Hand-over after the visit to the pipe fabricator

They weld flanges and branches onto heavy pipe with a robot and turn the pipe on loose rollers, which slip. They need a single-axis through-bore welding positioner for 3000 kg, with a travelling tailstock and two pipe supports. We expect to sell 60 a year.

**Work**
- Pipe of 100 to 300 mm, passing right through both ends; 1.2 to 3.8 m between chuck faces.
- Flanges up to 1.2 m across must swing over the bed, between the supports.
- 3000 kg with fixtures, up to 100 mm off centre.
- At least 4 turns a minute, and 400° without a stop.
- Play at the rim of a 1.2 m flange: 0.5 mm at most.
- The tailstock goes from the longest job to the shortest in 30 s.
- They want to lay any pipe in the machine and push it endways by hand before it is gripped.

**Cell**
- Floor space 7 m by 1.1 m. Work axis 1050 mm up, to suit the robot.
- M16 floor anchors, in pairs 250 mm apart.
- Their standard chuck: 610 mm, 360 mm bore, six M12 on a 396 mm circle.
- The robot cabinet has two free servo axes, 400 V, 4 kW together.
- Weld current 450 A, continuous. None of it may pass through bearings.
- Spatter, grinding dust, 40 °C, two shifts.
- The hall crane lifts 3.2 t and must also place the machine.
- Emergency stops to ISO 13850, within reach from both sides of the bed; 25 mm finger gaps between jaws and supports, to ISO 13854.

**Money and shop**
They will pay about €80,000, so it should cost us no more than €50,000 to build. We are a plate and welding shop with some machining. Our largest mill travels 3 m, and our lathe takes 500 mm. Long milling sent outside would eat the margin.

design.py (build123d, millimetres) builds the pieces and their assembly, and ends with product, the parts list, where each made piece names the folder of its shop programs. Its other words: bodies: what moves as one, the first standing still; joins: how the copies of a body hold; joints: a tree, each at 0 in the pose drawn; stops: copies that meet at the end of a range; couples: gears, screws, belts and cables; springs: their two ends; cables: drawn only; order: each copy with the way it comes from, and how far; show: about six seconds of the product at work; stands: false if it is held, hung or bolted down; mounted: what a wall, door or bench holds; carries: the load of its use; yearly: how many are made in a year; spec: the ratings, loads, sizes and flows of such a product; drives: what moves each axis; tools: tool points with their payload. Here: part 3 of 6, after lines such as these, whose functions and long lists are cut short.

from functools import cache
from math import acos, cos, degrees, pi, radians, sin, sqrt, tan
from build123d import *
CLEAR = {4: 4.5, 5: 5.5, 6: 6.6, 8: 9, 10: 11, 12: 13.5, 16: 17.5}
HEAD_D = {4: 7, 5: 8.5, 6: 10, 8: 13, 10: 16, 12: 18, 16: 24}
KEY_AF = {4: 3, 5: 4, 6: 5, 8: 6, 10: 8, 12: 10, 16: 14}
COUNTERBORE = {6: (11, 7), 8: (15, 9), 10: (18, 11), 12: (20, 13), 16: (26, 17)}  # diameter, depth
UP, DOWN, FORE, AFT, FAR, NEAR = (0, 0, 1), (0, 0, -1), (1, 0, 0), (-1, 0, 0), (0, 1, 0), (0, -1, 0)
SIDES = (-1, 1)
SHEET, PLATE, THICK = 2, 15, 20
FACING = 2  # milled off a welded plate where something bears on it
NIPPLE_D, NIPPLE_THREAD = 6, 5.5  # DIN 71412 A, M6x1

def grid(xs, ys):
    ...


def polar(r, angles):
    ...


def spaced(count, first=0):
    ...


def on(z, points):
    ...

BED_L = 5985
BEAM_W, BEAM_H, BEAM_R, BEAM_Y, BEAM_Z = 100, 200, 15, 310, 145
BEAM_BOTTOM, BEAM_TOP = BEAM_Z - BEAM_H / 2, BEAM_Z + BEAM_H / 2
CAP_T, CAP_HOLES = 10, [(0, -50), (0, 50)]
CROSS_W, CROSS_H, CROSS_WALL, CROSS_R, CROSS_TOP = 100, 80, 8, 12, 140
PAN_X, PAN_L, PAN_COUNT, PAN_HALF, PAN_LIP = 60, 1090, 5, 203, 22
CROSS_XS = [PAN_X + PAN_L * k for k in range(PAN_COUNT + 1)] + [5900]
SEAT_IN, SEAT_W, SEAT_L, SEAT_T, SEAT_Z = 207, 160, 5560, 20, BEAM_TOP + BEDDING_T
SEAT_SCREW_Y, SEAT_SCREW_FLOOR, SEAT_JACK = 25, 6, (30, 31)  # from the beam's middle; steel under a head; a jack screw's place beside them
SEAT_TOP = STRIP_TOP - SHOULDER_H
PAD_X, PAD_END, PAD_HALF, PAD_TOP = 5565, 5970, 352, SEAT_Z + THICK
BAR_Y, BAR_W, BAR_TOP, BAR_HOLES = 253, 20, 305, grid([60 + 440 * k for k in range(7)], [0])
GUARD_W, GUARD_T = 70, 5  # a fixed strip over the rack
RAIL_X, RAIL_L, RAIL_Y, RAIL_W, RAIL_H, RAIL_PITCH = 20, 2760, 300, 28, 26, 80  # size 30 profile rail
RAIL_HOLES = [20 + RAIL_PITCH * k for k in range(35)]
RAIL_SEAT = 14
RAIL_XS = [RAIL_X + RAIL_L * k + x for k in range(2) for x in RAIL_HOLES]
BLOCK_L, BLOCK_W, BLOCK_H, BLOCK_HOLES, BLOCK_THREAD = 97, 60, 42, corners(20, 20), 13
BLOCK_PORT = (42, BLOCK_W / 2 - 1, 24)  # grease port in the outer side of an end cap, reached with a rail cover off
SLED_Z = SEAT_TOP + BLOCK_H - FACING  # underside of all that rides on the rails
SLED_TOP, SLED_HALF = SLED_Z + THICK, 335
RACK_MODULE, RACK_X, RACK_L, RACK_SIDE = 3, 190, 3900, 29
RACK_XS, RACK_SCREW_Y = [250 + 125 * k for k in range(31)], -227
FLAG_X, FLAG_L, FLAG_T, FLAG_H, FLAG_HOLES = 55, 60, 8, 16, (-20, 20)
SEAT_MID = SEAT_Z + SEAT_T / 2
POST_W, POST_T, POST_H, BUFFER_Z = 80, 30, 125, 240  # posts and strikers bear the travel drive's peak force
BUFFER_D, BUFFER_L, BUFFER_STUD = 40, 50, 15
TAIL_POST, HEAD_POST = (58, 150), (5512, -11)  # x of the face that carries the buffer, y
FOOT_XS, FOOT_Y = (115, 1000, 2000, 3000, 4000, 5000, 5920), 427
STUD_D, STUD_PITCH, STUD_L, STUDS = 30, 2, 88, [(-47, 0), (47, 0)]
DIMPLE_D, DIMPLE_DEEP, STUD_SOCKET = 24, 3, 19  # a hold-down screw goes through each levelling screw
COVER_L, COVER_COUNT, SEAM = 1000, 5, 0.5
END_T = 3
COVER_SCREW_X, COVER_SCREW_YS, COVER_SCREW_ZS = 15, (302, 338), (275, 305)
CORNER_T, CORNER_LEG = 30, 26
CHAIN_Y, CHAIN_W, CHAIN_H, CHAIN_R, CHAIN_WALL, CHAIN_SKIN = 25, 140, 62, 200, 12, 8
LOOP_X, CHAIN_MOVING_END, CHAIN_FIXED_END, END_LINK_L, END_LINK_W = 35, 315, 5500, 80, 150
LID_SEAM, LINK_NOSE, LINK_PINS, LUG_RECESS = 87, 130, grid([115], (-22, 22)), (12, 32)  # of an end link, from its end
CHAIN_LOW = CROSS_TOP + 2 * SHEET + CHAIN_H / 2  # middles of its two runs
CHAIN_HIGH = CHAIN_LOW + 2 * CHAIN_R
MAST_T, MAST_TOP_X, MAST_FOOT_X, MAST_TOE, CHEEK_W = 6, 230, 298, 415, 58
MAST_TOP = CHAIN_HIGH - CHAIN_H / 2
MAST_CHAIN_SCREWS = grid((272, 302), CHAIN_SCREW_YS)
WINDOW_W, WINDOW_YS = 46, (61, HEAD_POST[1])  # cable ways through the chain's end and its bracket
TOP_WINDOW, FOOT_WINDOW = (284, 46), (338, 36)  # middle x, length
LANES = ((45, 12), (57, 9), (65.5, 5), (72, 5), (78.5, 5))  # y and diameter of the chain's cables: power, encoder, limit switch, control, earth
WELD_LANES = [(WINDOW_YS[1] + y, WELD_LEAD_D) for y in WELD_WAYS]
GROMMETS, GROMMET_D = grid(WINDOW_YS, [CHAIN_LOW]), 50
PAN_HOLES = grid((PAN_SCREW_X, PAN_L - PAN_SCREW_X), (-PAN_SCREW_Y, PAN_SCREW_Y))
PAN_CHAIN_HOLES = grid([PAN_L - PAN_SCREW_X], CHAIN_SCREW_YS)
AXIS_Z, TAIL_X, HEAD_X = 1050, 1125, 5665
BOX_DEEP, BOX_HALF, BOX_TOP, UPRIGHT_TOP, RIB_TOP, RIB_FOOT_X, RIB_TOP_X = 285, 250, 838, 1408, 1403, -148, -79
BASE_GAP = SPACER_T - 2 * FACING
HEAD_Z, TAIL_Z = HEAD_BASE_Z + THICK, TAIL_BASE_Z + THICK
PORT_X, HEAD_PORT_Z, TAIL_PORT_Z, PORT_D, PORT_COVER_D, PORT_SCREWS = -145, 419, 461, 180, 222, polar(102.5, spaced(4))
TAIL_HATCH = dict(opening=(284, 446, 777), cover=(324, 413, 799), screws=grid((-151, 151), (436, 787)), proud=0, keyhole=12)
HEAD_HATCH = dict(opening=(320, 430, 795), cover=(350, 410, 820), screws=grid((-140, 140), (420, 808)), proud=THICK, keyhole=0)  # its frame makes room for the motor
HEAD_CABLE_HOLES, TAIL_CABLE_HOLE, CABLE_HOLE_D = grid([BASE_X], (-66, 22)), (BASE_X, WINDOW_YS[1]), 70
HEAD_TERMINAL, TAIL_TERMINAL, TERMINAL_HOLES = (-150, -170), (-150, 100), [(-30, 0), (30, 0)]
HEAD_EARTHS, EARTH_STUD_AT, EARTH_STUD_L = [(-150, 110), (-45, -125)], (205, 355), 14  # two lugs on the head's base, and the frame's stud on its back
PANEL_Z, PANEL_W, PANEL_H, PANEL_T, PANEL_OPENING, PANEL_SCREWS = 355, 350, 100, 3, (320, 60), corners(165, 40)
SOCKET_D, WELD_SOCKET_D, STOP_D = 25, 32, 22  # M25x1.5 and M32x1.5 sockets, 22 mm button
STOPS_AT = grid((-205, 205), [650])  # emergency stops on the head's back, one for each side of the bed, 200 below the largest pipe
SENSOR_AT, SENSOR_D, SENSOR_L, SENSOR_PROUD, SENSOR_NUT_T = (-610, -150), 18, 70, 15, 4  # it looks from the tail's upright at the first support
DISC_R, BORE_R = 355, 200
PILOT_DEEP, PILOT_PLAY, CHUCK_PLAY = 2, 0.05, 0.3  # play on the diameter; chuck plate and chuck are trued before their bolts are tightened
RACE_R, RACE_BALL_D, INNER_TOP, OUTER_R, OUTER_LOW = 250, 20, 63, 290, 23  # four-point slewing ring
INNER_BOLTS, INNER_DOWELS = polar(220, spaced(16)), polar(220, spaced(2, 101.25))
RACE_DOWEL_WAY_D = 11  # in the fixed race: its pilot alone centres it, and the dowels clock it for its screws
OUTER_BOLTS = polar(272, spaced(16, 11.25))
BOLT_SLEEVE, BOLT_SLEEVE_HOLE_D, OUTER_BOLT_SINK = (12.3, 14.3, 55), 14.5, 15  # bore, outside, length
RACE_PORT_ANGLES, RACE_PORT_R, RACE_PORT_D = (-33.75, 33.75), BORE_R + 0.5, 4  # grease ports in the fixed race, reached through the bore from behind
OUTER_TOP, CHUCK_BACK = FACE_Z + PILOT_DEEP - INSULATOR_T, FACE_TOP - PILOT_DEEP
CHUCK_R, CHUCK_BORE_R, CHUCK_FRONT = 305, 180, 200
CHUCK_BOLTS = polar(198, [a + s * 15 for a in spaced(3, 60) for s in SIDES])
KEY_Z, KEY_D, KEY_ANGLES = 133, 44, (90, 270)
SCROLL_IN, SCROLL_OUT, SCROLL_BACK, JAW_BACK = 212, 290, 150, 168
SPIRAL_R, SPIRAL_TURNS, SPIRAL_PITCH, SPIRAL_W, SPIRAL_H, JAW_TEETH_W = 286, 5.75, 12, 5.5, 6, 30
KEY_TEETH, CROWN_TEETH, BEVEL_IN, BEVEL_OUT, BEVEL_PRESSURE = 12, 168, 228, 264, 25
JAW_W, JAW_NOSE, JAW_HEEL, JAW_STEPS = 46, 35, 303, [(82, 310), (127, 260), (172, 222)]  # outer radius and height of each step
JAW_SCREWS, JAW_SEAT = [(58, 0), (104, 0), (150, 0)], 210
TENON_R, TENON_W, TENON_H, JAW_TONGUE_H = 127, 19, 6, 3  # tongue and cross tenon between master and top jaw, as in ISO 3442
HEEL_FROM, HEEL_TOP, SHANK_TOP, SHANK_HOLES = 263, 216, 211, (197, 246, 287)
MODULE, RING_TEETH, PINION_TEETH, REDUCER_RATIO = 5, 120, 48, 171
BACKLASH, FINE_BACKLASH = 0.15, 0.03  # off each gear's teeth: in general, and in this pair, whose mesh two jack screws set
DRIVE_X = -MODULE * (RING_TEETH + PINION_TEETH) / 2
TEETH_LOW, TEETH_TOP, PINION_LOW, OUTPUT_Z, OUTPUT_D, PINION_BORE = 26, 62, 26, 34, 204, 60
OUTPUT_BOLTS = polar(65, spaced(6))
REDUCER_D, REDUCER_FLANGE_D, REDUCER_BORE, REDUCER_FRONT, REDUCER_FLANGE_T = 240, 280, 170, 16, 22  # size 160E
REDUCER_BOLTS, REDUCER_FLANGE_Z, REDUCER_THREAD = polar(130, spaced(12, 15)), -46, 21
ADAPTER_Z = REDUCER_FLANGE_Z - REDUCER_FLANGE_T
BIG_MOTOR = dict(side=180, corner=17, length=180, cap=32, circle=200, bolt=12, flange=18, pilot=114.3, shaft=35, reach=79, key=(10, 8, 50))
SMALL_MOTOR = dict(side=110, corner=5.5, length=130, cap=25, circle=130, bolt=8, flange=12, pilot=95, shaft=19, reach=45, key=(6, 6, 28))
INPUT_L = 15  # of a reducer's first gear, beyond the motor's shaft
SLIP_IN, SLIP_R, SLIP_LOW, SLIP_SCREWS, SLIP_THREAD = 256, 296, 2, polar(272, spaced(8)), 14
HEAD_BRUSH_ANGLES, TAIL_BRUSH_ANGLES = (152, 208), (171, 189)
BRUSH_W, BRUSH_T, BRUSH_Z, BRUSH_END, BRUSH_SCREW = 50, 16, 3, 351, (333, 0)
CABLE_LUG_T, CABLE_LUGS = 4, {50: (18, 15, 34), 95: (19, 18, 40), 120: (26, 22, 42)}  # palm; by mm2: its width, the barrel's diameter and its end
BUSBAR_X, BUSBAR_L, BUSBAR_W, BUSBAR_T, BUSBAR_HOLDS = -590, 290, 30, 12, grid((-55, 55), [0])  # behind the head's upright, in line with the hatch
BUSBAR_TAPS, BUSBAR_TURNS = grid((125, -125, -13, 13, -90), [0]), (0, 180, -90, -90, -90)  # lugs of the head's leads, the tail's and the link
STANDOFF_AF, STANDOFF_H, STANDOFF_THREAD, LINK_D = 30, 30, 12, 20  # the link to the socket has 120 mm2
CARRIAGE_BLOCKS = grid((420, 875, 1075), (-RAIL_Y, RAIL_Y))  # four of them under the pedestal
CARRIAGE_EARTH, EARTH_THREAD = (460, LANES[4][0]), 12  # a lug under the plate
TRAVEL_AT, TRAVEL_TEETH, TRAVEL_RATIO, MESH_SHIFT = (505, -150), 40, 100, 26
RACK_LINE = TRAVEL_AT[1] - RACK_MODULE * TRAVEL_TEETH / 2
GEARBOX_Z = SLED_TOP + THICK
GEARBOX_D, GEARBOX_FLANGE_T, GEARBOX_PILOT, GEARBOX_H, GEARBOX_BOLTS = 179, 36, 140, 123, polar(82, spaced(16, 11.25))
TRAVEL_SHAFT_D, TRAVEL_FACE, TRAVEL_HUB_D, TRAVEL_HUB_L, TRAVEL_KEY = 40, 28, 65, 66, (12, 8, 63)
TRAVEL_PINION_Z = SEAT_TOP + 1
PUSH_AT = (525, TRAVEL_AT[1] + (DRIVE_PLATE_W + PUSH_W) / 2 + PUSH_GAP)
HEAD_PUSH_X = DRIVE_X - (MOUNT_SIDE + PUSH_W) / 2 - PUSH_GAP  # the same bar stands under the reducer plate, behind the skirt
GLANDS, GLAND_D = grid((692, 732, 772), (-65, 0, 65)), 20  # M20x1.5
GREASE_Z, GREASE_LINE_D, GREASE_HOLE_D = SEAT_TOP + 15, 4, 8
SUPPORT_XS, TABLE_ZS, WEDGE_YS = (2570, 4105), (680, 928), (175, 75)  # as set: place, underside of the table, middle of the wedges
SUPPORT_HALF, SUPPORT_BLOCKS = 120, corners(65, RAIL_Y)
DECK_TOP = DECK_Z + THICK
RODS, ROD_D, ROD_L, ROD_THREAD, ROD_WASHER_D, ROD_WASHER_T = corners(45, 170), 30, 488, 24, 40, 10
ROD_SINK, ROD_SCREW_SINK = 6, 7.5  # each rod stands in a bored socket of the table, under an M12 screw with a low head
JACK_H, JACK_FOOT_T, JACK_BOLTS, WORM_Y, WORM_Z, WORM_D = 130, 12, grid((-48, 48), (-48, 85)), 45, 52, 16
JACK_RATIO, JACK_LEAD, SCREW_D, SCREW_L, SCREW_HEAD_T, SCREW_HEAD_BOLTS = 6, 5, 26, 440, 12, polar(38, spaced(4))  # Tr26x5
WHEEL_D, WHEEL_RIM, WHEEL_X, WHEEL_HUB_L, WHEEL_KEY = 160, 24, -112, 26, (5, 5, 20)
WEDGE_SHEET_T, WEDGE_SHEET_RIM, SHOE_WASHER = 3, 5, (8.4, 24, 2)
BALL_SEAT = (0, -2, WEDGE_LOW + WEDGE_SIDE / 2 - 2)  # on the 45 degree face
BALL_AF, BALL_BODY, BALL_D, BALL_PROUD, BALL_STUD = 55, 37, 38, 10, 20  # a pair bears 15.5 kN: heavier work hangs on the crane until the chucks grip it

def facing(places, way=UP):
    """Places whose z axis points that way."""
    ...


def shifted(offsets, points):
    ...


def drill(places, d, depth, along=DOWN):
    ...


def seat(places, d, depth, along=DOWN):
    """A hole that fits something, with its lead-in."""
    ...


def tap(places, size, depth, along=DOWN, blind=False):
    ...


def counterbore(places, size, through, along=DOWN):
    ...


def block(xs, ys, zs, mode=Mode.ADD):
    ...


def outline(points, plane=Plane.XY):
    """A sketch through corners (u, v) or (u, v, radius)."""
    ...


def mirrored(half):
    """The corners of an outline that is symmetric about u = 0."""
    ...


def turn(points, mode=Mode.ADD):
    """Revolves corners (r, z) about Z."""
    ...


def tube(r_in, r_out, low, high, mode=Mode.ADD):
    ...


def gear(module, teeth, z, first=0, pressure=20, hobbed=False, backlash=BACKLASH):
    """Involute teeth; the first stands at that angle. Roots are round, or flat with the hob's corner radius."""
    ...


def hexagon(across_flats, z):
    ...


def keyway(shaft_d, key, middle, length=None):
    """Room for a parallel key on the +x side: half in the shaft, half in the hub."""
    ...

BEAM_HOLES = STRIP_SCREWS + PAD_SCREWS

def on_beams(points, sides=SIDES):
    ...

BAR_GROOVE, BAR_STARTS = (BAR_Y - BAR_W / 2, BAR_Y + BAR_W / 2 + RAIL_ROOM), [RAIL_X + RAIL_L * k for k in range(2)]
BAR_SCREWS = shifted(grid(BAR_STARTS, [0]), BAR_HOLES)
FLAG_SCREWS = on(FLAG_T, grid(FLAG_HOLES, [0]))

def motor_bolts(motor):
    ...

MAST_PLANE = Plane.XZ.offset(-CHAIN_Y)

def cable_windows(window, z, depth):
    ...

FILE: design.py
@cache
def make_levelling_screw():
    r, dog, bore = STUD_D / 2, DIMPLE_D / 2 - 0.25, CLEAR[10] / 2
    with BuildPart() as screw:
        turn([(bore, 0), (dog, 0), (dog, 6), (r, 9), (r, STUD_L - 2), (r - 2, STUD_L), (bore, STUD_L)])
        extrude(hexagon(17, STUD_L), -STUD_SOCKET, mode=Mode.SUBTRACT)
    return screw.part


@cache
def make_buffer():
    with BuildPart() as buffer:
        turn([(0, -BUFFER_STUD), (5, -BUFFER_STUD), (5, 0), (BUFFER_D / 2, 0), (BUFFER_D / 2, BUFFER_L, 4), (0, BUFFER_L)])
    return buffer.part


def rail_section(play=0):
    half = RAIL_W / 2 + play
    return outline(mirrored([(half, -play), (half, 7), (half - 4, 11), (half - 4, 15), (half, 19), (half, RAIL_H + play)]), Plane.YZ)


@cache
def make_rail():
    with BuildPart() as rail:
        extrude(rail_section(), RAIL_L, dir=FORE)
        drill(on(RAIL_H, grid(RAIL_HOLES, [0])), CLEAR[8], RAIL_H)
        drill(on(RAIL_H, grid(RAIL_HOLES, [0])), 14, RAIL_H - RAIL_SEAT)
    return rail.part


@cache
def make_guide_block():
    with BuildPart() as slide:
        block((-35, 35), (-BLOCK_W / 2, BLOCK_W / 2), (6, BLOCK_H))
        block((-BLOCK_L / 2, BLOCK_L / 2), (1 - BLOCK_W / 2, BLOCK_W / 2 - 1), (6, BLOCK_H - 1))  # end caps with wipers
        extrude(rail_section(0.04), BLOCK_L, both=True, mode=Mode.SUBTRACT)
        tap(on(BLOCK_H, BLOCK_HOLES), 8, BLOCK_THREAD)
        tap([BLOCK_PORT], NIPPLE_D, NIPPLE_THREAD + 2, NEAR)
    return slide.part


@cache
def make_rack():
    m, flank = RACK_MODULE, tan(radians(20))
    pitch, tip, root = pi * m, RACK_LINE + m, RACK_LINE - 1.25 * m
    gaps = [TRAVEL_AT[0] + k * pitch for k in range(-50, 450) if RACK_X + pitch / 2 < TRAVEL_AT[0] + k * pitch < RACK_X + RACK_L - pitch / 2]
    wide, narrow = pitch / 4 + m * flank, pitch / 4 - 1.25 * m * flank
    teeth = [p for x in gaps for p in ((x - wide, tip), (x - narrow, root), (x + narrow, root), (x + wide, tip))]
    with BuildPart() as rack:
        extrude(outline([(RACK_X, tip - RACK_SIDE), (RACK_X, tip), *teeth, (RACK_X + RACK_L, tip), (RACK_X + RACK_L, tip - RACK_SIDE)]), RACK_SIDE, dir=UP)
        counterbore(on(RACK_SIDE, grid(RACK_XS, [RACK_SCREW_Y])), 8, RACK_SIDE)
    return rack.part


@cache
def make_travel_pinion():
    with BuildPart() as pinion:
        extrude(gear(RACK_MODULE, TRAVEL_TEETH, 0), TRAVEL_FACE)
        tube(0, TRAVEL_HUB_D / 2, TRAVEL_FACE, TRAVEL_HUB_L)
        seat([(0, 0, TRAVEL_HUB_L)], TRAVEL_SHAFT_D, TRAVEL_HUB_L)
        keyway(TRAVEL_SHAFT_D, TRAVEL_KEY, TRAVEL_HUB_L / 2, TRAVEL_HUB_L)
    return pinion.part


RACE_Z = (OUTER_LOW + INNER_TOP) / 2
RACE_PORTS = [((RACE_PORT_R * x, RACE_PORT_R * y, RACE_Z), (x, y, 0)) for x, y in polar(1, RACE_PORT_ANGLES)]  # mouth, way in


def ball_row(play, mode):
    with Locations((0, 0, RACE_Z)):
        Torus(RACE_R + 1, RACE_BALL_D / 2 + play, mode=mode)


@cache
def make_inner_race():
    # Its row of balls and its two lip seals are drawn with it as one
    with BuildPart() as race:
        tube(BORE_R, RACE_R - PILOT_PLAY / 2, -PILOT_DEEP, INNER_TOP)
        ball_row(0, Mode.ADD)
        for z in (OUTER_LOW + 2, INNER_TOP - 4):
            tube(RACE_R - 1, RACE_R + 1.95, z, z + 2)
        counterbore(on(INNER_TOP, INNER_BOLTS), 12, INNER_TOP + PILOT_DEEP)
        drill(on(-PILOT_DEEP, INNER_DOWELS), RACE_DOWEL_WAY_D, 18, UP)
        for mouth, inward in RACE_PORTS:
            drill([mouth], 2 * NIPPLE_D, 1, tuple(-v for v in inward))
            tap([mouth], NIPPLE_D, NIPPLE_THREAD + 2, inward)
            drill([mouth], RACE_PORT_D, RACE_R - RACE_BALL_D / 2 - BORE_R, inward)
    return race.part


@cache
def make_outer_race(geared):
    with BuildPart() as race:
        if geared:
            extrude(gear(MODULE, RING_TEETH, TEETH_LOW, 180 / RING_TEETH, backlash=FINE_BACKLASH), TEETH_TOP - TEETH_LOW)
        tube(0, OUTER_R, OUTER_LOW, OUTER_TOP)
        drill([(0, 0, OUTER_TOP)], 2 * (RACE_R + 2), OUTER_TOP)
        ball_row(0.03, Mode.SUBTRACT)
        drill(on(OUTER_TOP, OUTER_BOLTS), BOLT_SLEEVE_HOLE_D, OUTER_TOP - OUTER_LOW)
        tap(on(OUTER_LOW, SLIP_SCREWS), 6, SLIP_THREAD, UP)
    return race.part


def jaw_section(play, top):
    half, teeth, back = JAW_W / 2 + play, JAW_TEETH_W / 2 + play, JAW_BACK + SPIRAL_H
    guide = [(half, 183 + play), (half - 6, 183 + play), (half - 6, 192 - play), (half, 192 - play)]
    return outline(mirrored([(teeth, JAW_BACK), (teeth, back), (half, back), *guide, (half, top)]), Plane.YZ)

def key_pinion_profile(play, body_r):
    """Along z from the chuck's axis: pilot, bevel gear, neck, head."""
    head, end = KEY_D / 2 + play, CHUCK_R - 1 + 30 * play
    return [(0, 205 - play), (8 + play, 205 - play), (8 + play, BEVEL_IN - play), (body_r, BEVEL_IN - play), (body_r, BEVEL_OUT + play),
            (16 + play, BEVEL_OUT + play), (16 + play, 291 - play), (head, 291 - play), (head, end), (0, end)]


def bevel_module(r):
    return 2 * r / CROWN_TEETH


def crown_z(r, modules):
    """So many modules in front of the pitch cone of the scroll's bevel teeth."""
    return KEY_Z + (KEY_TEETH / 2 + modules) * bevel_module(r)


KEY_PLACES = [Rot(0, 0, a) * Pos(0, 0, KEY_Z) * Rot(0, 90, 0) for a in KEY_ANGLES]


@cache
def make_chuck_body():
    r = CHUCK_R - CHUCK_PLAY / 2
    with BuildPart() as body:
        turn([(CHUCK_BORE_R, CHUCK_BACK), (r - 0.5, CHUCK_BACK), (r, CHUCK_BACK + 0.5), (r, CHUCK_FRONT - 3), (r - 3, CHUCK_FRONT), (CHUCK_BORE_R, CHUCK_FRONT)])
        tube(SCROLL_IN, SCROLL_OUT, SCROLL_BACK, JAW_BACK + SPIRAL_H, Mode.SUBTRACT)
        tube(BEVEL_IN - 2, BEVEL_OUT + 2, SCROLL_BACK - 4, SCROLL_BACK, Mode.SUBTRACT)
        with PolarLocations(0, 3):
            add(extrude(jaw_section(0.05, CHUCK_FRONT), CHUCK_R, dir=FORE, mode=Mode.PRIVATE), mode=Mode.SUBTRACT)
        with Locations(*KEY_PLACES):
            add(revolve(outline(key_pinion_profile(0.05, KEY_D / 2 + 0.5), Plane.XZ), Axis.Z, mode=Mode.PRIVATE), mode=Mode.SUBTRACT)
        counterbore(on(CHUCK_FRONT, CHUCK_BOLTS), 12, CHUCK_FRONT)
    return body.part


def crown_tooth(r):
    m = bevel_module(r)
    half = lambda modules: (pi / 4 - 0.02 + modules * tan(radians(BEVEL_PRESSURE))) * m
    return outline(mirrored([(half(h), crown_z(r, h)) for h in (-0.8, 1.4)]), Plane.YZ.offset(r))


def spiral():
    """The scroll's thread from the front: it winds inward, so a turn to the left opens the jaws."""
    flank = lambda side, a: polar(SPIRAL_R + side * SPIRAL_W / 2 - SPIRAL_PITCH * a / 360, [a])[0]
    end = round(360 * SPIRAL_TURNS)
    with BuildSketch(Plane.XY.offset(JAW_BACK - 1)) as sketch:
        with BuildLine():
            for side, a in grid(SIDES, range(0, end, 90)):
                ThreePointArc(*(flank(side, a + step) for step in (0, 45, 90)))
            for a in (0, end):
                Line(flank(-1, a), flank(1, a))
        make_face()
    return sketch.sketch


@cache
def make_scroll():
    """Bevel teeth behind, the spiral in front."""
    bore, hub, rim, back, front = SCROLL_IN + 0.05, BEVEL_IN - 4, SCROLL_OUT - 0.5, SCROLL_BACK + 0.05, JAW_BACK - 0.05
    tooth = loft([crown_tooth(BEVEL_IN), crown_tooth(BEVEL_OUT)], ruled=True)
    with BuildPart() as scroll:
        turn([(bore, back), (hub, back), (hub, crown_z(hub, 1.25)), (rim, crown_z(rim, 1.25)), (rim, front), (bore, front)])
        extrude(spiral(), SPIRAL_H + 0.5, dir=UP)
        with PolarLocations(0, CROWN_TEETH):
            add(tooth)
    return scroll.part


@cache
def make_key_pinion():
    sections = [gear(bevel_module(r), KEY_TEETH, r, 180 / KEY_TEETH, BEVEL_PRESSURE) for r in (BEVEL_IN, BEVEL_OUT)]
    with BuildPart() as pinion:
        loft(sections, ruled=True)
        turn(key_pinion_profile(0, 10))
        block((-8, 8), (-8, 8), (CHUCK_R - 24, CHUCK_R), Mode.SUBTRACT)  # 16 mm square for the key
    return pinion.part


def jaw_grooves(number):
    """Their outer walls fit the spiral's largest turn and their inner walls its smallest; each jaw starts a third of a pitch further in."""
    half, y = SPIRAL_W / 2 + 0.25, JAW_TEETH_W / 2 + 1
    with BuildSketch() as groove:
        with BuildLine():
            walls = [ThreePointArc((x - sag, -y), (x, 0), (x - sag, y)) for x, sag in ((half, y * y / (2 * SCROLL_OUT)), (-half, y * y / (2 * SCROLL_IN)))]
            for end in (0, 1):
                Line(walls[0] @ end, walls[1] @ end)
        make_face()
    with BuildSketch(Plane.XY.offset(JAW_BACK)) as sketch:
        with Locations(*[(SPIRAL_R - SPIRAL_PITCH * (k + number / 3), 0) for k in range(-2, 20)]):
            add(groove.sketch)
    return sketch.sketch


TENON_XS, TONGUE_TOP, JAW_THREAD = (TENON_R - TENON_W / 2, TENON_R + TENON_W / 2), CHUCK_FRONT + JAW_TONGUE_H, 21


@cache
def make_master_jaw(number):
    seat_end = JAW_STEPS[-1][0]
    with BuildPart() as jaw:
        extrude(jaw_section(0, HEEL_TOP), JAW_HEEL, dir=FORE)
        chamfer(jaw.edges().filter_by(Axis.Y).group_by(Axis.X)[-1].sort_by(Axis.Z)[-1], 5)
        extrude(jaw_grooves(number), SPIRAL_H, dir=UP, mode=Mode.SUBTRACT)
        for end, z in ((JAW_NOSE, 0), (seat_end, CHUCK_FRONT), (HEEL_FROM, SHANK_TOP)):
            block((0, end), (-JAW_W, JAW_W), (z, HEEL_TOP), Mode.SUBTRACT)
        block((JAW_NOSE, seat_end), (-TENON_W / 2, TENON_W / 2), (CHUCK_FRONT, TONGUE_TOP))
        block(TENON_XS, (-JAW_W, JAW_W), (CHUCK_FRONT - TENON_H - 0.5, HEEL_TOP), Mode.SUBTRACT)
        tap(on(TONGUE_TOP, JAW_SCREWS), 10, JAW_THREAD)
        drill(on(HEEL_TOP, grid(SHANK_HOLES, [0])), 8, 20)
    return jaw.part


@cache
def make_top_jaw():
    inner = [JAW_NOSE] + [r for r, _ in JAW_STEPS]
    steps = [p for start, (end, z) in zip(inner, JAW_STEPS) for p in ((start, z), (end, z))]
    top = JAW_STEPS[0][1]
    with BuildPart() as jaw:
        extrude(outline([(JAW_NOSE, CHUCK_FRONT), *steps, (inner[-1], CHUCK_FRONT)], Plane.XZ), JAW_W / 2, both=True)
        block((JAW_NOSE, inner[-1]), (-TENON_W / 2, TENON_W / 2), (CHUCK_FRONT, TONGUE_TOP + 0.3), Mode.SUBTRACT)
        block(TENON_XS, (-JAW_W / 2, JAW_W / 2), (CHUCK_FRONT - TENON_H, JAW_SEAT))
        drill(on(top, JAW_SCREWS), CLEAR[10], top)
        drill(on(top, JAW_SCREWS), COUNTERBORE[10][0], top - JAW_SEAT)
    return jaw.part


CARRIER_Z, ADAPTER_FLOOR, INPUT_ROOM_END = REDUCER_FLANGE_Z + 8, ADAPTER_Z + 14, OUTPUT_Z - 24


@cache
def make_reducer_case():
    r, bore, room = (REDUCER_D - PILOT_PLAY) / 2, REDUCER_BORE / 2, OUTPUT_D / 2 + 6
    with BuildPart() as case:
        turn([(bore + 1, ADAPTER_Z), (REDUCER_FLANGE_D / 2, ADAPTER_Z), (REDUCER_FLANGE_D / 2, REDUCER_FLANGE_Z), (r, REDUCER_FLANGE_Z), (r, REDUCER_FRONT - 1), (r - 1, REDUCER_FRONT),
              (OUTPUT_D / 2 + 0.03, REDUCER_FRONT), (OUTPUT_D / 2 + 0.03, REDUCER_FRONT - 10), (room, REDUCER_FRONT - 10), (room, CARRIER_Z), (bore - 8, CARRIER_Z),
              (bore - 8, ADAPTER_FLOOR), (bore, ADAPTER_FLOOR), (bore, ADAPTER_Z + 1)])
        drill(on(REDUCER_FLANGE_Z, REDUCER_BOLTS), CLEAR[12], REDUCER_FLANGE_T)
    return case.part


@cache
def make_reducer_output():
    # Carrier, cranks and cycloid discs are drawn as one
    r, big = (OUTPUT_D - PILOT_PLAY) / 2, OUTPUT_D / 2 + 5.95
    with BuildPart() as carrier:
        turn([(26, CARRIER_Z + 0.05), (big, CARRIER_Z + 0.05), (big, REDUCER_FRONT - 10.05), (r, REDUCER_FRONT - 10.05), (r, OUTPUT_Z - 1), (r - 1, OUTPUT_Z), (0, OUTPUT_Z),
              (0, INPUT_ROOM_END), (26, INPUT_ROOM_END)])
        tap(on(OUTPUT_Z, OUTPUT_BOLTS), 16, 28)
    return carrier.part


BIG_KEY_Z = -BIG_MOTOR["reach"] + BIG_MOTOR["key"][2] / 2 + 5  # in the motor's frame
SMALL_KEY_Z = -SMALL_MOTOR["reach"] + SMALL_MOTOR["key"][2] / 2 + 3


@cache
def make_input_gear(motor_size):
    """The keyed sleeve on a motor's shaft that ends in the reducer's first gear; in the motor's frame."""
    motor = MOTORS[motor_size]
    r, end = motor["shaft"] / 2 + 7.5, -motor["reach"]
    with BuildPart() as sleeve:
        turn([(0, end - INPUT_L), (0.6 * r, end - INPUT_L), (0.6 * r, end - 4), (r, end - 4), (r, -8), (motor["shaft"] / 2, -8), (motor["shaft"] / 2, end), (0, end)])
        keyway(motor["shaft"], motor["key"], (end - 8) / 2, -8 - end)
        counterbore([(0, 0, end - INPUT_L)], 6, INPUT_L, UP)
    return sleeve.part


MOTORS = {"big": BIG_MOTOR, "small": SMALL_MOTOR}
PLUG_L = 22


def motor_plugs(motor):
    """Ends of the power and the encoder plug, on the motor's +y side."""
    return (0, motor["side"] / 2 + PLUG_L, 0.6 * motor["length"]), (0, 0.33 * motor["side"] + PLUG_L, motor["length"] + 0.6 * motor["cap"])


@cache
def make_motor_case(motor_size):
    """z = 0 is the flange's face; the shaft points to -z."""
    m = MOTORS[motor_size]
    half, length, top = m["side"] / 2, m["length"], m["length"] + m["cap"]
    with BuildPart() as case:
        with BuildSketch() as square:
            Rectangle(m["side"], m["side"])
            chamfer(square.vertices(), m["corner"])
        extrude(amount=length)
        drill(on(length - 10, motor_bolts(m)), HEAD_D[m["bolt"]] + 5, length - 10 - m["flange"])
        drill(on(length, motor_bolts(m)), HEAD_D[m["bolt"]] + 2, 10)
        drill(on(length, motor_bolts(m)), CLEAR[m["bolt"]], length)
        flutes = [(s * half, u * 0.5 * half) for s in SIDES for u in SIDES]
        drill(on(length - 10, flutes + [(y, x) for x, y in flutes]), 0.07 * m["side"], length - 14 - m["flange"])
        with BuildSketch(Plane.XY.offset(length)) as lid:
            Rectangle(0.78 * m["side"], 0.78 * m["side"])
            chamfer(lid.vertices(), 0.12 * m["side"])
        extrude(amount=6)
        turn([(0, -3), ((m["pilot"] - PILOT_PLAY) / 2, -3), ((m["pilot"] - PILOT_PLAY) / 2, 0), (0.66 * half, 0), (0.66 * half, top, 2), (0, top)])
        for (x, y, z), d in zip(motor_plugs(m), (26, 16)):
            with Locations(*facing([(x, y, z)], NEAR)):
                Cylinder(d / 2, PLUG_L + 5, align=(Align.CENTER, Align.CENTER, Align.MIN))
        shaft = m["shaft"] / 2 + 0.03
        turn([(0, -3), (shaft, -3), (shaft, 12), (0.84 * half, 12), (0.84 * half, length - 8), (shaft, length - 8), (shaft, length), (0.5 * half, length), (0.5 * half, top - 4), (0, top - 4)], Mode.SUBTRACT)
    return case.part


@cache
def make_motor_part(motor_size, part):
    """Stator, spring-applied brake or absolute encoder."""
    m = MOTORS[motor_size]
    half, length, shaft = m["side"] / 2, m["length"], m["shaft"] / 2 + 0.3
    sizes = {"stator": (0.52 * half, 0.84 * half, 18, 0.65 * length), "brake": (shaft, 0.72 * half, 0.72 * length, length - 8), "encoder": (shaft, 0.46 * half, length, length + m["cap"] - 8)}
    with BuildPart() as ring:
        tube(*sizes[part])
    return ring.part


@cache
def make_motor_rotor(motor_size):
    m = MOTORS[motor_size]
    r, core, end = m["shaft"] / 2, 0.26 * m["side"] - 0.5, m["length"] + m["cap"] - 10
    with BuildPart() as rotor:
        turn([(0, -m["reach"]), (r - 1, -m["reach"]), (r, 1 - m["reach"]), (r, 12.05), (r + 4, 12.05), (r + 4, 20), (core, 20), (core, 0.63 * m["length"]),
              (r + 4, 0.63 * m["length"]), (r + 4, 0.72 * m["length"] - 0.05), (r, 0.72 * m["length"] - 0.05), (r, end), (0, end)])
        keyway(m["shaft"], m["key"], BIG_KEY_Z if m is BIG_MOTOR else SMALL_KEY_Z)
        tap([(0, 0, -m["reach"])], 6, 16, UP)
    return rotor.part


@cache
def make_gearbox_case():
    pilot, neck = (GEARBOX_PILOT - PILOT_PLAY) / 2, GEARBOX_H - 25
    with BuildPart() as case:
        with BuildSketch(Plane.XY.offset(neck)) as square:
            Rectangle(SMALL_MOTOR["side"], SMALL_MOTOR["side"])
            chamfer(square.vertices(), SMALL_MOTOR["corner"])
        extrude(amount=GEARBOX_H - neck)
        turn([(0, -10), (pilot - 1, -10), (pilot, -9), (pilot, 0), (GEARBOX_D / 2, 0), (GEARBOX_D / 2, GEARBOX_FLANGE_T, 2), (73, GEARBOX_FLANGE_T), (73, 54), (54, 70), (54, neck), (0, neck)])
        turn([(0, -10), (25.03, -10), (25.03, 0), (60, 0), (60, 52), (22, 52), (22, GEARBOX_H - 6), (SMALL_MOTOR["pilot"] / 2, GEARBOX_H - 6), (SMALL_MOTOR["pilot"] / 2, GEARBOX_H), (0, GEARBOX_H)], Mode.SUBTRACT)
        drill(on(GEARBOX_FLANGE_T, GEARBOX_BOLTS), CLEAR[6], GEARBOX_FLANGE_T)
        tap(on(GEARBOX_H, motor_bolts(SMALL_MOTOR)), 8, 18)
    return case.part


SHAFT_END = TRAVEL_PINION_Z - GEARBOX_Z  # in the gearbox's frame


@cache
def make_gearbox_output():
    r, shoulder, end = TRAVEL_SHAFT_D / 2, SHAFT_END + TRAVEL_HUB_L, SHAFT_END + 0.5
    with BuildPart() as carrier:
        turn([(0, end), (r - 1, end), (r, end + 1), (r, shoulder), (25, shoulder), (25, 0.05), (59.9, 0.05), (59.9, 51.95), (20, 51.95), (20, 73), (10.7, 73), (10.7, 62), (0, 62)])
        keyway(TRAVEL_SHAFT_D, TRAVEL_KEY, SHAFT_END + TRAVEL_HUB_L / 2)
        tap([(0, 0, end)], 12, 26, UP)
    return carrier.part


def along_x(start):
    return Location(Plane((start, WORM_Y, WORM_Z), x_dir=UP, z_dir=AFT))


WORM_PLACE = along_x(0)  # z runs toward the handwheel


def worm_profile(play):
    r, end = WORM_D / 2 + play, WHEEL_HUB_L - WHEEL_X - 0.5
    return [(0, -60 - play), (r, -60 - play), (r, -30 - play), (r + 1.5, -30 - play), (r + 1.5, 30 + play), (r, 30 + play), (r, 78), (r + 2, 78), (r + 2, -WHEEL_X), (r, -WHEEL_X), (r, end), (0, end)]


def worm_wheel_profile(play):
    return [(SCREW_D / 2, 14 - play), (22 + play, 14 - play), (22 + play, 38 - play), (35 + 20 * play, 38 - play), (35 + 20 * play, 66 + play), (22 + play, 66 + play), (22 + play, 95 + play), (SCREW_D / 2, 95 + play)]


@cache
def make_jack_housing():
    with BuildPart() as housing:
        extrude(outline([(-60, -60, 10), (60, -60, 10), (60, 97, 10), (-60, 97, 10)]), JACK_FOOT_T)
        turn([(0, JACK_FOOT_T), (53, JACK_FOOT_T), (53, 95), (60, 95), (60, 113, 4), (35, 113), (35, JACK_H, 2), (0, JACK_H)])
        with Locations(WORM_PLACE * Pos(0, 0, 2.5)):
            Cylinder(25, 145)
        with Locations(WORM_PLACE):
            add(revolve(outline(worm_profile(0.05), Plane.XZ), Axis.Z, mode=Mode.PRIVATE), mode=Mode.SUBTRACT)
        turn(worm_wheel_profile(0.05), Mode.SUBTRACT)
        drill([(0, 0, JACK_H)], SCREW_D + 0.5, JACK_H)
        drill(on(JACK_FOOT_T, JACK_BOLTS), CLEAR[10], JACK_FOOT_T)
        drill(on(JACK_H, polar(38, spaced(6, 30))), 16, JACK_H - 113)  # spanner notches of the bearing nut
        heads = polar(48, spaced(6))
        drill(on(113, heads), *COUNTERBORE[6])
        with Locations(*on(113 - COUNTERBORE[6][1], heads)):
            Cylinder(HEAD_D[6] / 2, 6, align=(Align.CENTER, Align.CENTER, Align.MIN))
        drill(on(113, heads), KEY_AF[6], 4)
    return housing.part


WHEEL_KEY_Z = WHEEL_HUB_L / 2 - WHEEL_X


@cache
def make_jack_worm():
    with BuildPart() as worm:
        turn(worm_profile(0))
        keyway(WORM_D, WHEEL_KEY, WHEEL_KEY_Z)
        tap([(0, 0, WHEEL_HUB_L - WHEEL_X - 0.5)], 5, 13)
    return worm.part


@cache
def make_jack_wheel():
    """The bronze worm wheel, which is also the nut."""
    with BuildPart() as wheel:
        turn(worm_wheel_profile(0))
    return wheel.part


@cache
def make_jack_screw():
    """z = 0 is the top of its flange."""
    r = SCREW_D / 2 - 0.05
    with BuildPart() as screw:
        turn([(0, 0), (48, 0), (48, -SCREW_HEAD_T), (r, -SCREW_HEAD_T), (r, -SCREW_HEAD_T - SCREW_L), (0, -SCREW_HEAD_T - SCREW_L)])
        tap(on(0, SCREW_HEAD_BOLTS), 6, SCREW_HEAD_T)
    return screw.part


@cache
def make_handwheel():
    rim, middle = (WHEEL_D - WHEEL_RIM) / 2, WHEEL_HUB_L / 2 + 2
    with BuildPart() as wheel:
        turn([(0, 0), (17, 0), (17, WHEEL_HUB_L, 3), (0, WHEEL_HUB_L)])
        with Locations((0, 0, middle)):
            Torus(rim, WHEEL_RIM / 2)
            with PolarLocations(rim / 2, 3):
                Box(rim, 16, 8)
        with Locations((rim - 3, 0, middle)):
            Cone(8, 11, 105, align=(Align.CENTER, Align.CENTER, Align.MIN))
        drill([(0, 0, WHEEL_HUB_L)], WORM_D, WHEEL_HUB_L)
        keyway(WORM_D, WHEEL_KEY, WHEEL_HUB_L / 2, WHEEL_HUB_L)
    return wheel.part


BALL_CENTRE = BALL_BODY + BALL_PROUD - BALL_D / 2


@cache
def make_ball_housing():
    with BuildPart() as housing:
        extrude(hexagon(BALL_AF, 0), BALL_BODY)
        turn([(0, 0), (BALL_AF, 0), (BALL_AF, BALL_BODY - 16), (BALL_AF / 2 - 1, BALL_BODY), (0, BALL_BODY)], Mode.INTERSECT)
        tube(0, 8, -BALL_STUD, 0)
        with Locations((0, 0, BALL_CENTRE)):
            Sphere(BALL_D / 2, mode=Mode.SUBTRACT)
    return housing.part


@cache
def make_ball():
    with BuildPart() as ball:
        Sphere(BALL_D / 2)
    return ball.part


@cache
def make_lock_lever():
    """z = 0 is its brass tip; the handle can be lifted and set round."""
    with BuildPart() as lever:
        turn([(0, 0), (4.5, 0), (4.5, 1.5), (6, 1.5), (6, 48), (9, 48), (9, 62), (12, 78), (12, 101, 4), (0, 101)])
        extrude(outline([(4, 80), (30, 92), (98, 107, 3), (98, 119, 3), (4, 101)], Plane.XZ), 6, both=True)
    return lever.part


def chain_outline(half_height):
    """The chain from the side."""
    out, inside, mid = CHAIN_R + half_height, CHAIN_R - half_height, CHAIN_LOW + CHAIN_R
    with BuildSketch(MAST_PLANE) as sketch:
        with BuildLine():
            for r in (out, inside):
                Line((CHAIN_FIXED_END, mid - r), (LOOP_X, mid - r))
                ThreePointArc((LOOP_X, mid - r), (LOOP_X - r, mid), (LOOP_X, mid + r))
                Line((LOOP_X, mid + r), (CHAIN_MOVING_END, mid + r))
            Line((CHAIN_FIXED_END, mid - out), (CHAIN_FIXED_END, mid - inside))
            Line((CHAIN_MOVING_END, mid + out), (CHAIN_MOVING_END, mid + inside))
        make_face()
    return sketch.sketch


CHAIN_FIXED_SCREWS = shifted([(PAN_X + PAN_L * (PAN_COUNT - 1), 0)], PAN_CHAIN_HOLES)


@cache
def cable_chain():
    """A closed chain, whose lids cover the links."""
    h, inner, ys = CHAIN_H / 2, CHAIN_W / 2 - CHAIN_WALL, (CHAIN_Y - END_LINK_W / 2, CHAIN_Y + END_LINK_W / 2)
    with BuildPart() as chain:
        extrude(chain_outline(h), CHAIN_W / 2, both=True)
        extrude(chain_outline(h), inner, both=True, mode=Mode.SUBTRACT)
        extrude(chain_outline(h - 2), inner, both=True)
        for end, z in ((CHAIN_MOVING_END, CHAIN_HIGH), (CHAIN_FIXED_END, CHAIN_LOW)):
            block((end - END_LINK_L, end), ys, (z - h, z + h))
            for side in SIDES:
                face = CHAIN_Y + side * END_LINK_W / 2
                cheek = [(end, z - h), (end, z + h), (end - LINK_NOSE, z + h, 12), (end - LINK_NOSE, z - h, 12)]
                extrude(outline(cheek, Plane.XZ.offset(-face)), CHAIN_WALL, dir=(0, -side, 0))
                drill([(end - x, face, z + v) for x, v in LINK_PINS], 10, 3, (0, -side, 0))
                block([end - x for x in LUG_RECESS], (face - 2, face + 2), (z - h + 5, z + h - 5), Mode.SUBTRACT)
            block((end - LID_SEAM - 1, end - LID_SEAM + 1), (CHAIN_Y - inner, CHAIN_Y + inner), (z + h - 4, z + h), Mode.SUBTRACT)
        extrude(chain_outline(h - CHAIN_SKIN), inner, both=True, mode=Mode.SUBTRACT)
        for x, z in ((CHAIN_MOVING_END - 180, CHAIN_HIGH), (CHAIN_FIXED_END - 150, CHAIN_LOW)):
            block((x, x + 25), (CHAIN_Y - inner, CHAIN_Y + inner), (z, z + h), Mode.SUBTRACT)  # the gap before each end link
        cable_windows(TOP_WINDOW, CHAIN_HIGH, h)
        drill(on(CHAIN_HIGH + h, MAST_CHAIN_SCREWS) + on(CHAIN_LOW + h, CHAIN_FIXED_SCREWS), CLEAR[6], CHAIN_H)
    return chain.part


@cache
def make_chain_run():
    with BuildPart() as run:
        add(cable_chain())
        split(bisect_by=Plane.XY.offset(CHAIN_LOW + CHAIN_H / 2), keep=Keep.BOTTOM)
    return run.part


@cache
def make_chain_loop():
    with BuildPart() as loop:
        add(cable_chain())
        split(bisect_by=Plane.XY.offset(CHAIN_LOW + CHAIN_H / 2 + 0.05), keep=Keep.TOP)
    return loop.part


@cache
def make_gland():
    with BuildPart() as gland:
        extrude(hexagon(24, 0), 6)
        extrude(hexagon(24, 11), 10)
        turn([(0, -9), (GLAND_D / 2, -9), (GLAND_D / 2, 11), (11.5, 11), (11.5, 27, 5), (0, 27)])
        drill([(0, 0, 27)], 12.5, 36)
    return gland.part


@cache
def make_grease_point():
    with BuildPart() as point:
        turn([(0, -THICK - 6), (3, -THICK - 6), (3, -14), (5, -14), (5, 0), (23, 0), (23, 5), (20, 5), (18, 2), (6, 2), (6, 7), (3, 8), (3.3, 13, 1.5), (0, 13)])
    return point.part


@cache
def make_proximity_switch(d, length):
    with BuildPart() as switch:
        tube(0, d / 2, 0, length)
    return switch.part


SOCKET_IN = 26


@cache
def make_socket(pins, d=SOCKET_D):
    """z = 0 is the panel's face; the notch keys the plug."""
    r = d / 2
    with BuildPart() as socket:
        turn([(0, -SOCKET_IN), (r, -SOCKET_IN), (r, 0), (r + 3.5, 0), (r + 3.5, 3), (r + 0.5, 3), (r + 0.5, 22), (r - 2, 22), (r - 2, 6), (0, 6)])
        block((r - 3, r + 1), (-1.5, 1.5), (12, 22), Mode.SUBTRACT)
        with Locations(*on(6, polar(6.5 * (pins > 1), spaced(pins)))):
            Cylinder(1 if pins > 1 else 6.5, 10, align=(Align.CENTER, Align.CENTER, Align.MIN))
    return socket.part


@cache
def make_stop_button():
    with BuildPart() as button:
        turn([(0, -SOCKET_IN), (STOP_D / 2, -SOCKET_IN), (STOP_D / 2, 0), (15, 0), (15, 8), (9, 8), (9, 18), (20, 18), (20, 30, 8), (0, 30)])
    return button.part


def lug_end(size):
    _, barrel, end = CABLE_LUGS[size]
    return end, 0, CABLE_LUG_T + barrel / 2


@cache
def make_cable_lug(size):
    (width, barrel, _), (x, _, z) = CABLE_LUGS[size], lug_end(size)
    palm = width / 2 + 1
    with BuildPart() as lug:
        extrude(outline([(-palm, 0), (palm + 4, 0), (palm + 4, z + 4), (palm + 1, z + 4), (palm - 1, CABLE_LUG_T), (-palm, CABLE_LUG_T)], Plane.XZ), width / 2, both=True)
        with BuildSketch(Plane.YZ.offset(x)):
            with Locations((0, z)):
                Circle(barrel / 2)
        extrude(amount=palm + 2 - x)
        drill(on(CABLE_LUG_T, [(0, 0)]), 8.4, CABLE_LUG_T)
    return lug.part


@cache
def make_standoff():
    with BuildPart() as standoff:
        extrude(hexagon(STANDOFF_AF, 0), STANDOFF_H)
        tube(0, 4, -STANDOFF_THREAD, 0)
        tap([(0, 0, STANDOFF_H)], 8, STANDOFF_THREAD + 2)
    return standoff.part


@cache
def make_earth_stud():
    # Its collar, its two contact washers and its nut are drawn with it as one
    with BuildPart() as stud:
        tube(0, 4, -EARTH_STUD_L, 24)
        extrude(hexagon(17, 0), 6)
        tube(0, 8, 6, 10)
        extrude(hexagon(13, 10), 6.5)
    return stud.part


EARTH_LUG_T, EARTH_LUG_END = 1, (-20, 0, 3)


@cache
def make_earth_lug():
    x, _, z = EARTH_LUG_END
    with BuildPart() as lug:
        tube(3.2, 6, 0, EARTH_LUG_T)
        block((x, -4), (-2.5, 2.5), (0, EARTH_LUG_T))
        with BuildSketch(Plane.YZ.offset(x)):
            with Locations((0, z)):
                Circle(2.8)
        extrude(amount=10)
    return lug.part


@cache
def make_cable_bush():
    """Lines the cable hole in a pedestal's base, and in the plate under it."""
    r, low = CABLE_HOLE_D / 2, -THICK - BASE_GAP
    with BuildPart() as bush:
        turn([(r - 4, low), (r - 1, low), (r - 1, 0), (r, 0), (r, THICK), (r + 5, THICK), (r + 5, THICK + 4), (r - 4, THICK + 4, 3)])
    return bush.part


TERMINAL_H, TERMINALS = 24, grid([7 * k - 17.5 for k in range(6)], (-7, 7))


@cache
def make_terminal_block():
    with BuildPart() as terminals:
        block((-37, 37), (-14, 14), (0, 4))
        block((-23, 23), (-14, 14), (4, TERMINAL_H))
        drill(on(TERMINAL_H, TERMINALS), 4, 5)
        drill(on(4, TERMINAL_HOLES), CLEAR[5], 4)
    return terminals.part


GRIP_PLAY = 0.2  # the grommets close on their cables, and are drawn just open


@cache
def make_grommet(way):
    """Holds the cables of the first or the second way at the chain's fixed end."""
    r = GROMMET_D / 2
    with BuildPart() as grommet:
        turn([(0, -2), (r + 3, -2), (r + 3, 0), (r, 0), (r, END_T), (r + 3, END_T), (r + 3, END_T + 8), (0, END_T + 8)])
        for y, d in (LANES, WELD_LANES)[way]:
            drill([(y - WINDOW_YS[way], 0, -2)], d + GRIP_PLAY, END_T + 10, UP)
    return grommet.part


@cache
def make_line_grommet():
    r, bore = GREASE_HOLE_D / 2, (GREASE_LINE_D + GRIP_PLAY) / 2
    with BuildPart() as grommet:
        turn([(bore, -2), (r + 2, -2), (r + 2, 0), (r, 0), (r, SHEET), (r + 1, SHEET), (r, SHEET + 2), (bore, SHEET + 2)])
    return grommet.part


@cache
def make_cable_grip(way):
    """Holds them at the chain's moving end, in a window of its bracket's foot."""
    with BuildPart() as grip:
        for grow, z, height in ((2, -2, 2), (0, 0, MAST_T), (3, MAST_T, 8)):
            with BuildSketch(Plane.XY.offset(z)):
                RectangleRounded(FOOT_WINDOW[1] + 2 * grow, WINDOW_W + 2 * grow, 5 + grow)
            extrude(amount=height)
        for y, d in (LANES, WELD_LANES)[way]:
            drill([(0, y - WINDOW_YS[way], -2)], d + GRIP_PLAY, MAST_T + 10, UP)
    return grip.part


# ================================================================ places
def each(frames, places):
    return [frame * at for frame in frames for at in places]


def at_points(places):
    return [Pos(*at) for at in places]


HOME, ROUND = Pos(0, 0, 0), Rot(0, 0, 180)
ACROSS, ALONG = Location(Plane.YZ), Location(Plane.XZ)  # stand a plate across the bed, or along it
FEET = [Pos(x, s * FOOT_Y) * turned for s, turned in zip(SIDES, (HOME, ROUND)) for x in FOOT_XS]
PANS = [Pos(PAN_X + PAN_L * k, 0, CROSS_TOP) for k in range(PAN_COUNT)]
HEAD, TAIL = Pos(HEAD_X, 0) * ROUND, Pos(TAIL_X, 0)
STOCKS = [HEAD, TAIL]
SPINDLES = HEAD_SPINDLE, TAIL_SPINDLE = each(STOCKS, [Location(Plane((0, 0, AXIS_Z), x_dir=UP, z_dir=FORE))])
JAWS = each(SPINDLES, [Rot(0, 0, a) for a in spaced(3)])
SEATS = ("Rack seat", "Plain seat", "Head rack seat", "Head plain seat")
BEDDINGS = ("Strip bedding", "Pad bedding")
MASTER_JAWS = ("First master jaw", "Second master jaw", "Third master jaw")
DRIVE = HEAD_SPINDLE * Pos(DRIVE_X, 0)
MOTOR = DRIVE * Pos(0, 0, ADAPTER_Z - THICK) * Rot(180, 0, 0) * Rot(0, 0, 90)
BRUSHES = [spindle * Rot(0, 0, a) for spindle, angles in zip(SPINDLES, (HEAD_BRUSH_ANGLES, TAIL_BRUSH_ANGLES)) for a in angles]
BRUSH_LUGS = each(BRUSHES, at_points(on(BRUSH_Z + BRUSH_T, [BRUSH_SCREW])))
ADJUSTERS = [HEAD_SPINDLE * Location(Plane((HEAD_PUSH_X, 0, 0), x_dir=FAR, z_dir=UP)), Pos(*PUSH_AT, SLED_TOP)]
BUSBAR = HEAD_SPINDLE * Location(Plane((BUSBAR_X, 0, -THICK - STANDOFF_H), x_dir=FAR, z_dir=DOWN))
BUSBAR_LUGS = [BUSBAR * Pos(*at, BUSBAR_T) * Rot(0, 0, a) for at, a in zip(BUSBAR_TAPS, BUSBAR_TURNS)]
*STOP_PLATES, EARTH_STUD = [HEAD * Location(Plane((-BOX_DEEP, *at), x_dir=NEAR, z_dir=AFT)) for at in (*STOPS_AT, EARTH_STUD_AT)]
EARTHS = each([HEAD], at_points(on(HEAD_Z, HEAD_EARTHS))) + [Pos(*CARRIAGE_EARTH, SLED_Z) * Rot(180, 0, 0)]
SENSOR = TAIL_SPINDLE * Pos(*SENSOR_AT)
TERMINAL_BLOCKS = [HEAD * Pos(*HEAD_TERMINAL, HEAD_Z), TAIL * Pos(*TAIL_TERMINAL, TAIL_Z)]
HATCHES = [stock * Pos(-BOX_DEEP - hatch["proud"] - SHEET, 0) * ACROSS for stock, hatch in zip(STOCKS, (HEAD_HATCH, TAIL_HATCH))]
PANEL = HEAD * Pos(-BOX_DEEP - PANEL_T, 0, PANEL_Z) * ACROSS
GEARBOX = Pos(*TRAVEL_AT, GEARBOX_Z)

TRAVEL_MOTOR = GEARBOX * Pos(0, 0, GEARBOX_H)
SUPPORTS = [Pos(x, 0) for x in SUPPORT_XS]
JACKS = each(SUPPORTS, [Pos(0, 0, DECK_TOP)])
TABLES = [Pos(x, 0, z) for x, z in zip(SUPPORT_XS, TABLE_ZS)]
SLEEVES, ROD_TOPS = each(JACKS, at_points(RODS)), each(TABLES, at_points(on(ROD_SINK, RODS)))
SHOES = [table * turned * Pos(0, y, THICK + WEDGE_SHEET_T) for table, y in zip(TABLES, WEDGE_YS) for turned in (ROUND, HOME)]
BALL_UNITS = each(SHOES, [Pos(0, 0, PLATE) * Pos(*BALL_SEAT) * Rot(45, 0, 0)])
WORMS = each(JACKS, [WORM_PLACE])
PORTS = [stock * Pos(PORT_X, 0, z) * turned * Pos(0, -BOX_HALF) * ALONG for stock, z in zip(STOCKS, (HEAD_PORT_Z, TAIL_PORT_Z)) for turned in (HOME, ROUND)]
FLAG = Pos(FLAG_X, -SEAT_IN, SEAT_MID) * Rot(-90, 0, 0)


def both_sides(xs):
    return [Pos(x, 0) * turned for turned in (ROUND, HOME) for x in xs]


def on_rails(points):
    """Guide blocks, each with its grease port outward."""
    return [Pos(x, y, SEAT_TOP) * (HOME if y > 0 else ROUND) for x, y in points]


def spacers(stock, ys, z):
    return [stock * Pos(0, y, z - FACING) for y in (-sum(ys), 0)]


CARRIAGE_SLIDES, SUPPORT_SLIDES = on_rails(CARRIAGE_BLOCKS), each(SUPPORTS, on_rails(SUPPORT_BLOCKS))

SEAM_XS = [COVER_L * k for k in range(1, COVER_COUNT + 1)]
CORNER_XS = [CORNER_T / 2, PAD_X - END_T - CORNER_T / 2]
COVER_SCREW_XS = [CORNER_XS[0], *(x + s * COVER_SCREW_X for x in SEAM_XS for s in SIDES), CORNER_XS[1]]
WASHER, LOCK_WASHER = {6: (6.4, 12, 1.6), 10: (10.5, 20, 2), 16: (17, 30, 3)}, {6: (6.4, 11, 0.7), 8: (8.4, 15, 0.8)}
SAFETY_WASHER = {5: (5.3, 9, 0.6), 6: (6.4, 10, 0.7), 8: (8.4, 13, 0.8), 12: (13, 18, 1)}  # ribbed; they lock the screws in the ends of turning shafts, and on the weld return's lugs
GEAR_SEATS = [frame * at for frame, m in ((MOTOR, BIG_MOTOR), (TRAVEL_MOTOR, SMALL_MOTOR)) for at in facing([(0, 0, COUNTERBORE[6][1] - INPUT_L - m["reach"])], DOWN)]

AT = {
    # bed
    "Side beam": [Pos(0, s * BEAM_Y, BEAM_Z) for s in SIDES],
    "Cross member": [Pos(x, 0, CROSS_TOP - CROSS_H / 2) for x in CROSS_XS],
    "Beam cap": [Pos(x, s * BEAM_Y, BEAM_Z) * ACROSS for x in (0, BED_L - CAP_T) for s in SIDES],
    "Foot plate": FEET,
    "Foot lug": each(FEET, [Pos(0, 0, BEAM_BOTTOM - THICK)]),
    "Foot gusset": each(FEET, [Pos(-THICK / 2, 0, BEAM_BOTTOM) * ACROSS]),
    "Levelling screw": each(FEET, at_points(on(PLATE - DIMPLE_DEEP, STUDS))),
    "Levelling nut": each(FEET, [at * Rot(0, 0, 30) for at in at_points(on(BEAM_BOTTOM, STUDS))]),
    "Hold-down screw": each(FEET, at_points(on(PLATE - DIMPLE_DEEP + STUD_L - STUD_SOCKET, STUDS))),
    **{name: [Pos(0, s * BEAM_Y, BEAM_TOP) for s in SIDES] for name in BEDDINGS},
    **{name: [Pos(0, 0, SEAT_Z)] for name in SEATS},
    "Head pad": [Pos(0, 0, SEAT_Z)],
    "Seat screw": at_points(on(SEAT_Z + SEAT_SCREW_FLOOR, on_beams(BEAM_HOLES))),
    "Clamp bar": [Pos(x, BAR_Y, SEAT_TOP) for x in BAR_STARTS],
    "Clamp bar screw": at_points(on(BAR_TOP, shifted([(0, BAR_Y)], BAR_SCREWS))),
    "Guard bar": [Pos(x, -BAR_Y, SEAT_TOP) for x in BAR_STARTS],
    "Rack guard": [Pos(0, -BAR_Y, BAR_TOP - GUARD_T)],
    "Rack guard screw": at_points(on(BAR_TOP, shifted([(0, -BAR_Y)], BAR_SCREWS))),
    "Buffer post": [Pos(x, y, CROSS_TOP) * ACROSS for x, y in ((TAIL_POST[0] - POST_T, TAIL_POST[1]), HEAD_POST)],
    "End buffer": facing(on(BUFFER_Z, [TAIL_POST]), FORE) + facing(on(BUFFER_Z, [HEAD_POST]), AFT),
    "Rail": [Pos(RAIL_X + RAIL_L * k, s * RAIL_Y, SEAT_TOP) for k in range(2) for s in SIDES],
    "Rail screw": at_points(on(SEAT_TOP + RAIL_SEAT, grid(RAIL_XS, (-RAIL_Y, RAIL_Y)))),
    "Rack": [Pos(0, 0, SEAT_TOP)],
    "Rack screw": at_points(on(SEAT_TOP + RACK_SIDE - COUNTERBORE[8][1], grid(RACK_XS, [RACK_SCREW_Y]))),
    "Limit flag": [FLAG],
    "Flag screw": each([FLAG], at_points(FLAG_SCREWS)),
    "Floor pan": PANS,
    "Chain trough": each(PANS, [Pos(0, 0, SHEET)]),
    "Pan screw": each(PANS, at_points(on(SHEET, PAN_HOLES))),
    "Chain run": [HOME],
    "Chain loop": [HOME],
    "Chain washer": at_points(on(CHAIN_LOW + CHAIN_H / 2, CHAIN_FIXED_SCREWS) + on(MAST_TOP + CHAIN_H, MAST_CHAIN_SCREWS)),
    "Chain anchor screw": at_points(on(CHAIN_LOW + CHAIN_H / 2 + WASHER[6][2], CHAIN_FIXED_SCREWS)),
    "Cover bracket": both_sides(SEAM_XS),
